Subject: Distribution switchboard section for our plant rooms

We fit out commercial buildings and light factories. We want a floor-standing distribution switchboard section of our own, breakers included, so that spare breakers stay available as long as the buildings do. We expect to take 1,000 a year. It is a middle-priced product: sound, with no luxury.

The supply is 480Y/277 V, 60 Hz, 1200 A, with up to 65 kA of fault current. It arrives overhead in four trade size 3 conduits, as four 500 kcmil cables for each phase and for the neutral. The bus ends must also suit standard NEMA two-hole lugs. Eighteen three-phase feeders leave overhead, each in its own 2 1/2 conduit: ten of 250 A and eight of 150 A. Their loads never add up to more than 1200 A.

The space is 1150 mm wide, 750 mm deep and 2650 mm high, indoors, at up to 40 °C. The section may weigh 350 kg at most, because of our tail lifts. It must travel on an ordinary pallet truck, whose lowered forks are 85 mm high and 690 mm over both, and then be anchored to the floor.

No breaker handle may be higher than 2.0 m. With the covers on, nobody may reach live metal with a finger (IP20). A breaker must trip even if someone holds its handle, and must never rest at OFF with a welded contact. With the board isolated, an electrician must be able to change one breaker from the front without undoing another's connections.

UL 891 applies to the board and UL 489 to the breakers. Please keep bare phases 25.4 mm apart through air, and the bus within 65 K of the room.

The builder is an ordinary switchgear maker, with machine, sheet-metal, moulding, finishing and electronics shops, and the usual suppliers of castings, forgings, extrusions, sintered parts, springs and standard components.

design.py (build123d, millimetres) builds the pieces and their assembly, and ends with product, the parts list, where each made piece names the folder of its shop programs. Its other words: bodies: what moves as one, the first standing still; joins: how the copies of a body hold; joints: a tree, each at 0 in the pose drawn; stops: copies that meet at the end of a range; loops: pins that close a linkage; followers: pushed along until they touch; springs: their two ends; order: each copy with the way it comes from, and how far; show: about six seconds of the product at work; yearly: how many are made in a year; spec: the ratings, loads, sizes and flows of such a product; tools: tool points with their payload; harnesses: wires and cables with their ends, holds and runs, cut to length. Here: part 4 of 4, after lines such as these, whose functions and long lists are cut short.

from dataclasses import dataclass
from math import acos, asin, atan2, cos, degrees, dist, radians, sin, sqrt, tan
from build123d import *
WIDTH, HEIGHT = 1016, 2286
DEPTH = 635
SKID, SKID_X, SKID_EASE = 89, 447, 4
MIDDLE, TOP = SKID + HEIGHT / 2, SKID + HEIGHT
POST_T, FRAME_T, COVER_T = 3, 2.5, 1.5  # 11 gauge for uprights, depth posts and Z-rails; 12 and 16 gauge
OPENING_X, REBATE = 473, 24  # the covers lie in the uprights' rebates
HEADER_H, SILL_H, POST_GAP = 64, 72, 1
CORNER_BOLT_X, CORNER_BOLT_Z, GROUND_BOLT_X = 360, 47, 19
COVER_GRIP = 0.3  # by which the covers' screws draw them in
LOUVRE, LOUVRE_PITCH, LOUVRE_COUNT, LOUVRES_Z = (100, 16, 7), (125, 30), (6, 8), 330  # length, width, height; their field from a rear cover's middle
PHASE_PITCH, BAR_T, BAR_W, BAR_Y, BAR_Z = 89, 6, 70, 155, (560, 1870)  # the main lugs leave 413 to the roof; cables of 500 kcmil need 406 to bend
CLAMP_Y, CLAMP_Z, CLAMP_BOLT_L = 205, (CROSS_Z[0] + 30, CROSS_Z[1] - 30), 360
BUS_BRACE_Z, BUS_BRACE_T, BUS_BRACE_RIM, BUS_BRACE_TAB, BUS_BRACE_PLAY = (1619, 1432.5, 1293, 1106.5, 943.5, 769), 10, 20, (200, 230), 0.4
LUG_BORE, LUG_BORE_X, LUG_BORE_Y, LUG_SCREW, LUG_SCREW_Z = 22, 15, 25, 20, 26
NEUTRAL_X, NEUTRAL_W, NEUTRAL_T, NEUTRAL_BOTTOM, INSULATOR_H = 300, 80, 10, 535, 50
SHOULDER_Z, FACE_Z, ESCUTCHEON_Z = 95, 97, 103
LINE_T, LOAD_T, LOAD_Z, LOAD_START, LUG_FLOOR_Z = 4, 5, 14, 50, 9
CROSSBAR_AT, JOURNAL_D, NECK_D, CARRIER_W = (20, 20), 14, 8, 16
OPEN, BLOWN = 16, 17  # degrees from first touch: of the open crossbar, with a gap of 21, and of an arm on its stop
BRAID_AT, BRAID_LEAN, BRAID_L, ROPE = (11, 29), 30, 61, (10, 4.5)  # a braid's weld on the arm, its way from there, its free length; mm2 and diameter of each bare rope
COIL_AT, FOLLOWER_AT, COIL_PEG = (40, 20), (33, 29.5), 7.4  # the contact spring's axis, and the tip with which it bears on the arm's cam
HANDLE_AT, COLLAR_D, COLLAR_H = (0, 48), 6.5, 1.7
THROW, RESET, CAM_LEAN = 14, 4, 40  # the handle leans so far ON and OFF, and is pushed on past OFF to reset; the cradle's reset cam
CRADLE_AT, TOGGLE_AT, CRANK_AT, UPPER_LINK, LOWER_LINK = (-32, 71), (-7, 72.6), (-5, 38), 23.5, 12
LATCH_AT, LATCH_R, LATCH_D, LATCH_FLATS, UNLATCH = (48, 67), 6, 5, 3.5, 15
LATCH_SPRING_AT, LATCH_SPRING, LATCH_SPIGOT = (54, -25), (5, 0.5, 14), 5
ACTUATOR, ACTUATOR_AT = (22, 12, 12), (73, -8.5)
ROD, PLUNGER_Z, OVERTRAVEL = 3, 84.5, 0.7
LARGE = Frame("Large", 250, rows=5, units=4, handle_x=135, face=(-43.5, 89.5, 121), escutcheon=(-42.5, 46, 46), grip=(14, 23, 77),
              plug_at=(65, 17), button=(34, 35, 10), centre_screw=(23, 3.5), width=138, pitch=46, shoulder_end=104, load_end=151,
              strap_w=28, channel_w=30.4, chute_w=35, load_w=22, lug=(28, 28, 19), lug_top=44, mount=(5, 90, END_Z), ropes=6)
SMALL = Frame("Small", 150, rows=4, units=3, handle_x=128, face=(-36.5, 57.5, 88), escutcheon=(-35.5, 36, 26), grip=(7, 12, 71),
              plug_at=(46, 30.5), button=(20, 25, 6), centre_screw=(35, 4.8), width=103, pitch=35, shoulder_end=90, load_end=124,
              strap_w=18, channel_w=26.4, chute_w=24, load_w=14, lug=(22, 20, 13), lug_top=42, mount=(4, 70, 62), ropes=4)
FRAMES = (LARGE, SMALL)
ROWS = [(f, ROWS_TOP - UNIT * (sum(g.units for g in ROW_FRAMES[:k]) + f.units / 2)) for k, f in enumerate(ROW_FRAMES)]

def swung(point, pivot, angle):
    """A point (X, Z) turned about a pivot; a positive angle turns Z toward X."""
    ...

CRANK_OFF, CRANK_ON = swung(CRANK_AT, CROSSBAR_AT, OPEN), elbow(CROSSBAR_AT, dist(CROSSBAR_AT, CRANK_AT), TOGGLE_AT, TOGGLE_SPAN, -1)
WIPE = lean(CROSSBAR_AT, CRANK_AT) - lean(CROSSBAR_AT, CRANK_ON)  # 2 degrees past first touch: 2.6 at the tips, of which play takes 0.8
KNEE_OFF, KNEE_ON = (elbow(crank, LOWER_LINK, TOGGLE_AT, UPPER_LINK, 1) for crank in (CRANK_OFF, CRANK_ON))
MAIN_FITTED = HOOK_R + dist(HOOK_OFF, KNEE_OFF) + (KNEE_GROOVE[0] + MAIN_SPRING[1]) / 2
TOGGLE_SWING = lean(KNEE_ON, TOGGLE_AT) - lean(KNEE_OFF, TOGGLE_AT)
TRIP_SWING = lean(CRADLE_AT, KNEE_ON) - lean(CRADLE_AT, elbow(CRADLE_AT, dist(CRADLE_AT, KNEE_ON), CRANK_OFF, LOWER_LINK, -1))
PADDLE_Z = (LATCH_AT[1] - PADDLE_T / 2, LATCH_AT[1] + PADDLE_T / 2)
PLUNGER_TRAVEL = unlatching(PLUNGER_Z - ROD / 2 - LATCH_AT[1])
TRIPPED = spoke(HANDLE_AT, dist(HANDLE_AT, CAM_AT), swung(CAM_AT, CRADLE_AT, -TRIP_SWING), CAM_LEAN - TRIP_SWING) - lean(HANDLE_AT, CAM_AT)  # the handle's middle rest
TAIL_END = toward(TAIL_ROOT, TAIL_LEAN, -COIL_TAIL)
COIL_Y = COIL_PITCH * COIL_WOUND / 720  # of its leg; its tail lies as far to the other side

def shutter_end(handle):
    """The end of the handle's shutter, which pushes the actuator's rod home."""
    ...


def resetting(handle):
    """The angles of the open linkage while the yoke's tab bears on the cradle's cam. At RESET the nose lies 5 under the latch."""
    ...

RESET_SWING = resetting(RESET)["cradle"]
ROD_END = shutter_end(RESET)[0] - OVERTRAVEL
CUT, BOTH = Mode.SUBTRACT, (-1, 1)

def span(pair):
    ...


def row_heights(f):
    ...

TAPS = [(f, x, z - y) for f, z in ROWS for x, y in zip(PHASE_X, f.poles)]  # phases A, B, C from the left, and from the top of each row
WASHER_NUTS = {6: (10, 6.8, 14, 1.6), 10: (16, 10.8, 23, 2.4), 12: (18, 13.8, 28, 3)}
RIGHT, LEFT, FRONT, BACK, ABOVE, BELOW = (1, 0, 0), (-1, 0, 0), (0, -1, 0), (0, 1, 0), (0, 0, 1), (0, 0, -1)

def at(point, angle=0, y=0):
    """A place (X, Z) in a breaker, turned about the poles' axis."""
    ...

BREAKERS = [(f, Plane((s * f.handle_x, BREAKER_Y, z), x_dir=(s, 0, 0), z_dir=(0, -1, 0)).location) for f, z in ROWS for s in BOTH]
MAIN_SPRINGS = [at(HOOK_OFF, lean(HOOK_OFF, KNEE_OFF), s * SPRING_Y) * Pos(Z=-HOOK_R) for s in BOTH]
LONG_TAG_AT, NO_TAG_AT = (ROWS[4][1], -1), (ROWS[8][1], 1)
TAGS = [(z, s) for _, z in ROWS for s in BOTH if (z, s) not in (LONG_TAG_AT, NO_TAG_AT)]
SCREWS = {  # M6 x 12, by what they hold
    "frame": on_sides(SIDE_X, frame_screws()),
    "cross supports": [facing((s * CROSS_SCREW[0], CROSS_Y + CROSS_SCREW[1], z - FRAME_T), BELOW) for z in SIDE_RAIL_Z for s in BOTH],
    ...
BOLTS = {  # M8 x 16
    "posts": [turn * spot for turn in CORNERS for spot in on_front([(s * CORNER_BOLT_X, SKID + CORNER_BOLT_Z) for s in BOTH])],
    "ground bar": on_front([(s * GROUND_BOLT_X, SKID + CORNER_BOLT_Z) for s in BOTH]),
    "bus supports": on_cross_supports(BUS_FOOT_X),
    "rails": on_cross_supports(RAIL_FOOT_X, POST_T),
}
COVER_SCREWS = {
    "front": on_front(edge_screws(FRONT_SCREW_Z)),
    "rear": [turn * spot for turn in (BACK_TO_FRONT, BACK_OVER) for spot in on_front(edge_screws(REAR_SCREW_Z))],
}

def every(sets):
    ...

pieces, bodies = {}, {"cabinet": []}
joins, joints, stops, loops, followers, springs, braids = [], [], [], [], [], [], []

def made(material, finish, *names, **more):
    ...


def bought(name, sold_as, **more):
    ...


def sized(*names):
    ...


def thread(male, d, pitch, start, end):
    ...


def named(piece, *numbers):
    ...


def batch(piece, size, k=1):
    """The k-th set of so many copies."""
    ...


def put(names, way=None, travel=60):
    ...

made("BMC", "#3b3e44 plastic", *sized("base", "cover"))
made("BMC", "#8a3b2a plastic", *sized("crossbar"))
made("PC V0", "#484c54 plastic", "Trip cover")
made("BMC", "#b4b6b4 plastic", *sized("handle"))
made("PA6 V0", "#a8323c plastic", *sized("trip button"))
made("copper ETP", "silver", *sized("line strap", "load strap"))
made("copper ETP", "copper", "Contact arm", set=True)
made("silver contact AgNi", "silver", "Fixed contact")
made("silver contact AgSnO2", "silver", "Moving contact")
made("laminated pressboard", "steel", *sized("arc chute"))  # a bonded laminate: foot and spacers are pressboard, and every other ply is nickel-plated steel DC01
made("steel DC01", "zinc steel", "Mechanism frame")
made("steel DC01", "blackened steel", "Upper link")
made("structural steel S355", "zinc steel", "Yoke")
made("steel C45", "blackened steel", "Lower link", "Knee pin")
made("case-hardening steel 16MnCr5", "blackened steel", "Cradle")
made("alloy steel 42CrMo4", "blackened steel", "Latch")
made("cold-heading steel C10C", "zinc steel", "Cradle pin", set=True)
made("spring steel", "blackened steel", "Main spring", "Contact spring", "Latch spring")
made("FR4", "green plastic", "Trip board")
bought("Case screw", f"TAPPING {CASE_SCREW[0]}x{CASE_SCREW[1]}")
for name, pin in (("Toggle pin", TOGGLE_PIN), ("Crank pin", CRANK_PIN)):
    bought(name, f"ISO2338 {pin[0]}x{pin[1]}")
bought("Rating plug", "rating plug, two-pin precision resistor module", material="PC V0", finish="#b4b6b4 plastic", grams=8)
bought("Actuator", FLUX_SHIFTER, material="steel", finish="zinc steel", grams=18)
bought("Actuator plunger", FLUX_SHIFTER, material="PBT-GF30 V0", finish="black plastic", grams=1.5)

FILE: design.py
for f, lug_grams, sensor_grams in ((LARGE, 65, 420), (SMALL, 40, 300)):
    bought(f"{f.name} load lug", f"collar lug with set screw {f.amps} A, bore {f.lug[2]}", material="aluminium, tin plated", finish="aluminium", grams=lug_grams)
    bought(f"{f.name} current sensor", f"three-phase current transformer {f.amps} A / 0.1 A, pitch {f.pitch}", material="PBT-GF30 V0", finish="black plastic", grams=sensor_grams)


def breaker(n, f, place):
    """Enters the bodies, joints and springs of breaker n, and gives the steps that build it."""
    k = sum(g is f for g, _ in BREAKERS[:n])
    point = lambda p, y=0: list((place * at(p, y=y)).position)
    way = lambda *v: [round(c) for c in (place * Pos(*v)).position - place.position]
    tilted = lambda x, z, angle: list(Vector(point(swung((x, z), (0, 0), angle))) - place.position)
    load, line, side, face, back = way(1, 0, 0), way(-1, 0, 0), way(0, 1, 0), way(0, 0, 1), way(0, 0, -1)
    base, cover, grip, button, bar, sensor = (f"{f.name} {name}-{k}" for name in ("base", "cover", "handle", "trip button", "crossbar", "current sensor"))
    lines, chutes, loads, lugs = (batch(f"{f.name} {name}", 3, k) for name in ("line strap", "arc chute", "load strap", "load lug"))
    fixed, moving, arms, arm_springs = (batch(name, 3, n) for name in ("Fixed contact", "Moving contact", "Contact arm", "Contact spring"))
    frame, yoke, cradle, upper, lower, latch, latch_spring = (f"{name}-{n}" for name in ("Mechanism frame", "Yoke", "Cradle", "Upper link", "Lower link", "Latch", "Latch spring"))
    pivot_pin, toggle_pin, knee_pin, crank_pin = (f"{name} pin-{n}" for name in ("Cradle", "Toggle", "Knee", "Crank"))
    board, actuator, plunger, plug = (f"{name}-{n}" for name in ("Trip board", "Actuator", "Actuator plunger", "Rating plug"))
    main_springs = batch("Main spring", 2, n)

    def joint(name, parts, on, where, axis=side, kind="hinge", **more):
        bodies[f"{name} {n}"] = parts
        joints.append({"name": f"{name} {n}", "type": kind, "on": f"{on} {n}" if on else "cabinet", "moves": f"{name} {n}", "at": where, "axis": axis, **more})

    def stop(name, value, *between):
        stops.append({"joint": f"{name} {n}", "at": value, "between": between})

    joint("handle", [yoke, grip], None, point(HANDLE_AT), range=[-2 * THROW, RESET], after={f"cradle {n}": RESET_SWING, f"plunger {n}": -OVERTRAVEL})
    joint("button", [button], None, point((f.button[0], SHOULDER_Z), f.button[1]), back, "slide", range=[0, f.button_travel])
    joint("latch", [latch], None, point(LATCH_AT), range=[-UNLATCH, 0])
    joint("plunger", [plunger], None, point((ACTUATOR_AT[0], PLUNGER_Z), ACTUATOR_AT[1]), line, "slide", range=[-OVERTRAVEL, PLUNGER_TRAVEL], after={f"handle {n}": -2 * THROW})
    joint("cradle", [cradle, pivot_pin, toggle_pin], None, point(CRADLE_AT), range=[-TRIP_SWING, RESET_SWING],
          after={f"handle {n}": -2 * THROW, f"toggle {n}": TOGGLE_SWING, f"button {n}": f.button_travel})
    joint("toggle", [upper, knee_pin], "cradle", point(TOGGLE_AT), range=[0, TOGGLE_SWING], after={f"handle {n}": -2 * THROW, f"cradle {n}": 0})
    joint("knee", [lower], "toggle", point(KNEE_OFF))
    joint("crossbar", [bar, crank_pin], None, point(CROSSBAR_AT))
    loops.append({"between": [f"knee {n}", f"crossbar {n}"], "at": point(CRANK_OFF), "axis": side})
    followers.append({"joint": f"latch {n}", "between": [latch, button, plunger, cradle], "toward": 1})
    stop("handle", RESET, grip, cover)
    stop("handle", -2 * THROW, grip, cover)
    stop("toggle", 0, bar, frame)
    stop("toggle", TOGGLE_SWING, upper, cradle)
    for spot, spring in zip(MAIN_SPRINGS, main_springs):
        start, end = (list((place * spot * Pos(Z=z)).position) for z in (0, MAIN_FITTED))
        springs.append({"copy": spring, "from": [f"handle {n}", start], "to": [f"toggle {n}", end]})
    x, y = LATCH_SPRING_AT
    springs.append({"copy": latch_spring, "from": [f"latch {n}", point((x, PADDLE_Z[1]), y)], "to": ["cabinet", point((x, PADDLE_Z[1] + LATCH_SPRING[2]), y)]})
    rope = {"kind": f"bare copper rope {ROPE[0]} mm2, flex, strands 0.05", "d": ROPE[1], "from": "arm", "to": "strap", "amps": round(f.amps / f.ropes, 1)}
    for p, y in enumerate(f.poles):
        arm = f"arm {'ABC'[p]}"
        joint(arm, [arms[p], moving[p]], "crossbar", point(CROSSBAR_AT, y), range=[0, WIPE + BLOWN])
        followers.append({"joint": f"{arm} {n}", "between": [moving[p], fixed[p]], "toward": -1})
        heel, tip = (point(swung(end, CROSSBAR_AT, OPEN), y - COIL_Y) for end in (TAIL_END, FOLLOWER_AT))
        springs.append({"copy": arm_springs[p], "from": [f"crossbar {n}", heel], "to": [f"{arm} {n}", tip]})
        braids.append({"name": f"Braid {n}{'ABC'[p]}", "after": moving[p],
                       "ends": {"arm": {"on": arms[p], "by": "weld", "at": point(swung(BRAID_AT, CROSSBAR_AT, OPEN), y), "out": tilted(0, 1, OPEN + BRAID_LEAN)},
                                "strap": {"on": loads[p], "by": "weld", "at": point((LOAD_START + 4.5, LOAD_Z + LOAD_T), y), "out": face, "after": f"@mechanism {n}"}},
                       "runs": [["arm", BRAID_L, "strap"]], "cables": [rope] * f.ropes})
        joins.extend([[fixed[p], lines[p], "solder"], [moving[p], arms[p], "solder"]])  # silver brazed
        joins.extend([[lugs[p], loads[p], "press"], [loads[p], sensor, "glue"]])
    joins.extend([a, b, "press"] for a, b in ((pivot_pin, cradle), (toggle_pin, cradle), (knee_pin, upper), (crank_pin, bar), (plug, board)))
    joins.extend([[sensor, board, "solder"], [actuator, board, "solder"]])

    def aside(name, steps, *way_in):
        return [{"group": f"{name} {n}", "steps": steps}, put(f"@{name} {n}", *way_in)]

    mechanism = [put(bar), *({"put": [spring], "path": [way(0, 13, 0), tilted(40, -20, OPEN)]} for spring in arm_springs)]
    for p in range(3):
        mechanism += [{"group": f"tipped arm {'ABC'[p]} {n}", "steps": [put(arms[p]), put(moving[p], back)]},
                      put(f"@tipped arm {'ABC'[p]} {n}", tilted(0, 1, OPEN))]  # its braid is welded on before it meets the crossbar
    linkage = [put(lower), put(upper, face), put(knee_pin, side), put(cradle, face), put(toggle_pin, side)]
    mechanism += [*aside("linkage", linkage, face), put(crank_pin, side, 80), put(frame, line, 120), put(pivot_pin, way(0, -1, 0), 80),
                  {"put": [latch], "turn": {"at": point(LATCH_AT), "axis": side, "angle": -90}, "path": [way(40, 0, 0)]}, put(main_springs, face), put(yoke, tilted(0, 1, THROW))]
    steps = [put(base)]
    for p in range(3):
        steps += aside(f"tipped strap {'ABC'[p]}", [put(lines[p]), put(fixed[p], face)], face)
    steps.append(put(chutes, face))
    trip_unit = [put(sensor), put(board, face), put([actuator, plunger], face), put(loads, load, 120), put(lugs, load)]
    steps += aside("works", trip_unit + aside("mechanism", mechanism, line), face, 110)  # the braids are welded to the straps on the bench
    steps += [put(latch_spring, face), {"put": [grip], "path": [tilted(0, 3, THROW), way(0, 0, 60)]},
              put(cover, face, 130), put(batch("Case screw", len(f.case_screws), n), face), put(button, face)]
    joins.append([button, cover, "snap"])
    if f is LARGE:
        joins.append([f"Trip cover-{k}", cover, "snap"])
        steps += [put(f"Trip cover-{k}", face)]
    return aside("breaker", steps + [put(plug, face)], face, 250)


PAINT = "#8b9698 paint"
made("pine", "pine", "Skid")
made("steel DC01", PAINT, "Upright", "Sill", "Header", "Depth post", "Upper cover", "Lower cover", "Left gutter cover", "Right gutter cover",
     "Rear cover", "Lower rear cover", "Side sheet", "Roof", *sized("row plate"), "Blank filler", "End filler")
made("galvanised steel DX51D", "zinc steel", "Right corner brace", "Left corner brace", "Side rail", "Cross support", "Z rail", "Rail brace",
     "Bus support", "Left trim rail", "Right trim rail", *sized("bracket"))
made("phenolic laminate", "black plastic", "Header plate", "Panel plate", "Circuit tag", "Long circuit tag")
made("phenolic laminate", "#62666e plastic", "Rating plate")
made("PA6 V0", "black plastic", "Cover support")
made("PBT-GF30 V0", "black plastic", *sized("barrier"))
made("PC V0", "black plastic", "Bus shield", flexible=True)

made("copper ETP", "copper", "A bus bar", "C bus bar", "Bar spacer", "Neutral bar", "Ground bar")
made("copper ETP", "#a0522d plastic", *sized("outer strap", "inner strap", "centre strap"), "B bus bar")  # that bar stands behind the breakers' vents
made("BMC", "white plastic", "End spacer", "Phase spacer")
made("SMC", "#8a3b2a plastic", "Bus brace", "Lug brace")
made("filament-wound GRP", "#c9c48a plastic", "Bolt sleeve")
made("aluminium 6101-T6", "aluminium", "Main lug")
for name, sold_as, d, pitch, length, finish in (
        ("Lag screw", "hex washer head lag screw 10 x 60", 10, -4.5, 60, "zinc steel"),
        ("Frame screw", "serrated hex washer head screw M6 x 12, class 8.8", 6, 1, 12, "zinc steel"),
        ("Frame bolt", "serrated hex flange bolt M8 x 16, class 8.8", 8, 1.25, 16, "blackened steel"),
        ("Clamp bolt", f"hex flange bolt M10 x {CLAMP_BOLT_L}, class 8.8", 10, 1.5, CLAMP_BOLT_L, "zinc steel"),
        ("Insulator bolt", "hex flange bolt M10 x 16, class 8.8", 10, 1.5, 16, "zinc steel"),
        ("Neutral bolt", "hex flange bolt M10 x 25, class 8.8", 10, 1.5, 25, "zinc steel"),
        ("Tie bolt", "hex flange bolt M10 x 35, class 8.8", 10, 1.5, 35, "zinc steel"),
        ("Long tie bolt", "hex flange bolt M10 x 45, class 8.8", 10, 1.5, 45, "zinc steel"),
        ("Lug bolt", "hex flange bolt M12 x 40, class 8.8", 12, 1.75, 40, "zinc steel"),
        ("Strap bolt", "carriage bolt M6 x 35, DIN 603, class 8.8", 6, 1, 35, "zinc steel"),
        ("Terminal screw", "socket screw M6 with captive conical washer, 18 long", 6, 1, 16.4, "zinc steel")):
    bought(name, sold_as, material="steel", finish=finish, threads=[thread(True, d, pitch, [0, 0, 0], [0, 0, -length])])
for name, shoulder in (("Cover screw", REBATE - COVER_GRIP), ("Trim screw", REBATE + COVER_T - COVER_GRIP)):
    bought(name, f"serrated hex washer head shoulder screw M6, shoulder 8 x {shoulder:g}", material="steel", finish="zinc steel",
           threads=[thread(True, 6, 1, [0, 0, -shoulder], [0, 0, -35])])
for name, d, pitch in (("Strap nut", 6, 1), ("Clamp nut", 10, 1.5), ("Lug nut", 12, 1.75)):
    bought(name, f"hex nut M{d} with captive conical washer", material="steel", finish="zinc steel", threads=[thread(False, d, pitch, [0, 0, 0], [0, 0, WASHER_NUTS[d][1]])])
for f in FRAMES:
    bought(f"{f.name} row screw", f"TAPPING {f.centre_screw[1]}x13", finish="blackened steel")
    d, length = f.mount[:2]
    bought(f"{f.name} mounting screw", f"long pan head machine screw M{d} x {length}", material="steel", finish="zinc steel",
           threads=[thread(True, d, {4: 0.7, 5: 0.8}[d], [0, 0, 25 - length], [0, 0, -length])])
bought("Lug screw", f"ISO4026 M{LUG_SCREW}x{LUG_SCREW}")
bought("Black push rivet", "nylon push rivet 6.3, head 14", material="PA6", finish="black plastic", grams=0.5)
bought("Red push rivet", "nylon push rivet 6.3, head 10", material="PA6", finish="#7a1f2b plastic", grams=0.4)
bought("Ground lug", "four-port ground lug with set screws, 3/0 AWG, base tapped M8", material="aluminium, tin plated", finish="aluminium", grams=190,
       threads=[thread(False, 8, 1.25, [s * GROUND_BOLT_X, 0, 0], [s * GROUND_BOLT_X, 12, 0]) for s in BOTH])
bought("Neutral insulator", "busbar insulator 50 high M10", material="BMC with brass inserts", finish="red plastic", grams=155,
       threads=[thread(False, 10, 1.5, [0, 0, 0], [0, 0, 17.5]), thread(False, 10, 1.5, [0, 0, INSULATOR_H], [0, 0, INSULATOR_H - 17.5])])


def plate_at(z):
    f = next(f for f, middle in ROWS if middle == z)
    return f"{f.name} row plate-{row_heights(f).index(z) + 1}"


joins += [[f"Circuit tag-{k}", plate_at(z), "glue"] for k, (z, _) in enumerate(TAGS, 1)]
joins += [["Long circuit tag-1", plate_at(LONG_TAG_AT[0]), "glue"], ["Header plate-1", "Header-1", "glue"],
          ["Panel plate-1", "Upper cover-1", "glue"], ["Rating plate-1", "Upper cover-1", "glue"]]
for k in range(1, 2 * SMALL.rows + 1):
    joins += [[f"Cover support-{k}", f"Small bracket-{2 - k % 2}", "snap"], *([rivet, f"Cover support-{k}", "snap"] for rivet in batch("Black push rivet", 2, k))]
for k, hand in enumerate(("Left", "Right"), 1):
    joins += [[f"Red push rivet-{k}", f"{hand} trim rail-1", "snap"], ["Bus shield-1", f"Z rail-{k}", "snap"]]


def fasteners(piece, sets):
    """The names of each set's copies."""
    names = iter(batch(piece, len(every(sets))))
    return {held: [next(names) for _ in places] for held, places in sets.items()}


screws, bolts, cover_screws = fasteners("Frame screw", SCREWS), fasteners("Frame bolt", BOLTS), fasteners("Cover screw", COVER_SCREWS)


def from_both_sides(names):
    return [put(names[:len(names) // 2], LEFT), put(names[len(names) // 2:], RIGHT)]


def frame_screws_between(low, high):
    return from_both_sides([name for name, place in zip(screws["frame"], SCREWS["frame"]) if low < place.position.Z < high])


def in_rows(piece, each):
    return [name for f in FRAMES for name in batch(f"{f.name} {piece}", each * f.rows)]


frame_steps = [
    put("Sill-1"), put(["Right corner brace-1", "Left corner brace-1"], BACK), put(bolts["posts"][0:2], FRONT),
    put("Depth post-1", RIGHT, 100), put("Depth post-2", LEFT, 100), put(["Right corner brace-2", "Left corner brace-2"], BACK, 200),
    put("Sill-2", BACK), put(bolts["posts"][2:4], BACK), put(named("Upright", 1, 4), RIGHT, 100), put(named("Upright", 2, 3), LEFT, 100),
    *frame_screws_between(SKID, SKID + HEADER_H), put(batch("Skid", 2), BELOW), put(batch("Lag screw", 4), ABOVE, 80),
    put([*named("Right corner brace", 3, 4), *named("Left corner brace", 3, 4)], ABOVE, 80), put("Depth post-3", LEFT, 100), put("Depth post-4", RIGHT, 100),
    *frame_screws_between(TOP - HEADER_H, TOP), put("Header-1", FRONT), put(bolts["posts"][4:6], FRONT), put("Header-2", BACK), put(bolts["posts"][6:8], BACK),
    put("Ground bar-1", BACK), put("Ground lug-1", BACK), put(bolts["ground bar"], FRONT),
    put(named("Side rail", 1, 2), RIGHT, 100), put(named("Side rail", 3, 4), LEFT, 100), *frame_screws_between(SKID + HEADER_H, TOP - HEADER_H),
    put(batch("Cross support", 2), ABOVE), put(screws["cross supports"], BELOW),
]

# The bus is built on the bench. Its bars are threaded through the braces, whose play lets each pair spread to 10.8 for straps and lugs; all nuts stay slack until the spacers are in.
clamps = len(CLAMP_Z)
stack_steps = [
    put("Bus brace-1"), put([f"{phase} bus bar-{k}" for phase in "ABC" for k in (1, 2)], ABOVE, span(BAR_Z)),
    *(put(brace, BELOW, span(BAR_Z)) for brace in batch("Bus brace", len(BUS_BRACE_Z))[1:]),
    put(batch("Main lug", 3), FRONT, 300), put(in_rows("inner strap", 2), FRONT, 200), put(in_rows("outer strap", 2), FRONT, 200),
    put(in_rows("centre strap", 2)[0::2], FRONT, 200), put(in_rows("centre strap", 2)[1::2], FRONT, 200),
    put(batch("Lug bolt", 6), LEFT, 45), put(batch("Lug nut", 6), RIGHT, 25), put(batch("Lug screw", 12), FRONT),
    {"put": batch("Strap bolt", len(TAPS)), "path": [[-40, 0, 0], [0, 150, 0]]}, {"put": batch("Strap nut", len(TAPS)), "path": [[20, 0, 0], [0, 150, 0]]},
    put(batch("Bar spacer", 3 * clamps) + batch("Phase spacer", 2 * clamps), BACK), put(batch("Bolt sleeve", clamps), LEFT, 400),
    *from_both_sides(batch("End spacer", 2 * clamps)), *from_both_sides(batch("Bus support", 2)), put(batch("Clamp bolt", clamps), LEFT, 400), put(batch("Clamp nut", clamps), RIGHT),
]

interior_steps = [
    {"group": "bus", "steps": stack_steps}, put("@bus", FRONT, 300), put(bolts["bus supports"], FRONT, 300),
    put(batch("Rail brace", 4), FRONT, 300), put(screws["brace feet"], FRONT, 300),
    put(batch("Z rail", 2), FRONT, 300), put(bolts["rails"], FRONT, 300), *from_both_sides(screws["brace heads"]),
    put(batch("Neutral insulator", 2), FRONT, 300), put(batch("Insulator bolt", 2), BACK), put("Neutral bar-1", FRONT, 300), put(batch("Neutral bolt", 2), FRONT),
    put("Main lug-4", FRONT, 300), put(named("Lug bolt", 7, 8), BACK), put(named("Lug nut", 7, 8), FRONT), put(batch("Lug screw", 4, 4), RIGHT),
    put("Lug brace-1", BACK), put([*batch("Tie bolt", 3), "Long tie bolt-1"], BACK),
    put(["Left trim rail-1", "Right trim rail-1"], FRONT, 300), put(screws["trim rails"], FRONT, 200),
    put([name for f in FRAMES for name in batch(f"{f.name} bracket", 2)], FRONT, 200), put(screws["brackets"], FRONT, 200),
    put(in_rows("barrier", 1), FRONT, 200), put("Bus shield-1", FRONT, 200),
]

breaker_steps = [step for n, (f, place) in enumerate(BREAKERS, 1) for step in breaker(n, f, place)]
breaker_steps += [put(in_rows("mounting screw", 4), FRONT, 150), put(batch("Terminal screw", 3 * len(BREAKERS)), FRONT, 150)]

cover_steps = [
    put(batch("Cover support", 2 * SMALL.rows), FRONT, 150), put(in_rows("row plate", 1), FRONT), put(screws["row plates"], FRONT),
    put(batch("Large row screw", 4 * LARGE.rows) + batch("Small row screw", 2 * SMALL.rows), FRONT), put(batch("Black push rivet", 4 * SMALL.rows), FRONT),
    put("Blank filler-1", FRONT), put(batch("Red push rivet", 2), FRONT), put(batch("End filler", 2), FRONT), put(screws["fillers"], FRONT),
    *from_both_sides(batch("Side sheet", 2)), *from_both_sides(screws["side sheets"]), put("Roof-1", ABOVE), put(screws["roof"], ABOVE),
    put(["Rear cover-1", "Lower rear cover-1"], BACK), put(cover_screws["rear"], BACK),
    put(["Upper cover-1", "Lower cover-1", "Left gutter cover-1", "Right gutter cover-1"], FRONT), put(cover_screws["front"] + batch("Trim screw", 4), FRONT),
    put(["Header plate-1", "Panel plate-1", "Rating plate-1", "Long circuit tag-1", *batch("Circuit tag", len(TAGS))], FRONT),
]


def move(circuits, seconds, **values):
    return {"move": {f"{name} {n}": value for n in circuits for name, value in values.items()}, "seconds": seconds}


def switch_on(circuits):
    """The handles go over, then the springs snap the toggles."""
    return [move(circuits, 1.5, handle=-2 * THROW), move(circuits, 0.3, toggle=TOGGLE_SWING, cradle=0)]


def reset(seconds, handle, rod=PLUNGER_TRAVEL):
    step = move(tried, seconds, button=0, **resetting(handle))
    step["move"].update({f"plunger {n}": min(out, ROD_END - shutter_end(handle)[0]) for n, out in zip(tried, (rod, 0))})
    return step


tried = (1, len(BREAKERS))
show = [*switch_on(tried), {"move": {"plunger 1": PLUNGER_TRAVEL, f"button {tried[1]}": SMALL.button_travel}, "seconds": 0.4},
        move(tried, 0.2, cradle=-TRIP_SWING, toggle=TOGGLE_SWING), reset(0.4, TRIPPED), *(reset(0.2, TRIPPED * share) for share in (0.85, 0.7, 0.55, 0.4, 0.2, 0)),
        reset(0.3, RESET), reset(0.3, 0, rod=0), *switch_on(tried)]

product = {
    "name": "Distribution switchboard section",
    "yearly": 1000,
    "pieces": pieces, "bodies": bodies, "joins": joins, "joints": joints, "stops": stops, "loops": loops, "followers": followers, "springs": springs,
    # Supply: 480Y/277 V, 1200 A, from the installer's cables at the main lugs, through bus and straps to ten 250 A and eight 150 A breakers.
    # Each pole: line strap, contacts, arm, braid (below: bare ropes of 0.05 copper strands, resistance welded at both ends), load strap, lug.
    # Each trip board takes 12 V from its current sensor (0.1 A at rated load) and fires the actuator; both are soldered into it, so there are no control wires.
    "harnesses": braids,
    "order": frame_steps + interior_steps + breaker_steps + cover_steps,
    "show": show,
    "spec": {"volts": 480, "amps": 1200, "hz": 60, "ka": 65, "watts_lost": 450, "cooling": "AN", "ip": "IP20",
             "size": [WIDTH, DEPTH + LOUVRE[2], TOP], "grams": 310000,
             "mates": [[f"{phase} bus bar-1", "NEMA pad 2"] for phase in "ABC"] + [["Neutral bar-1", "NEMA pad 2"], ["Main lug-1", "NEMA lug 2"]],
             "swap": {"pull": FRONT, "grip": "Large cover-1", "release": "screws", "live": False, "tools": True}},
}
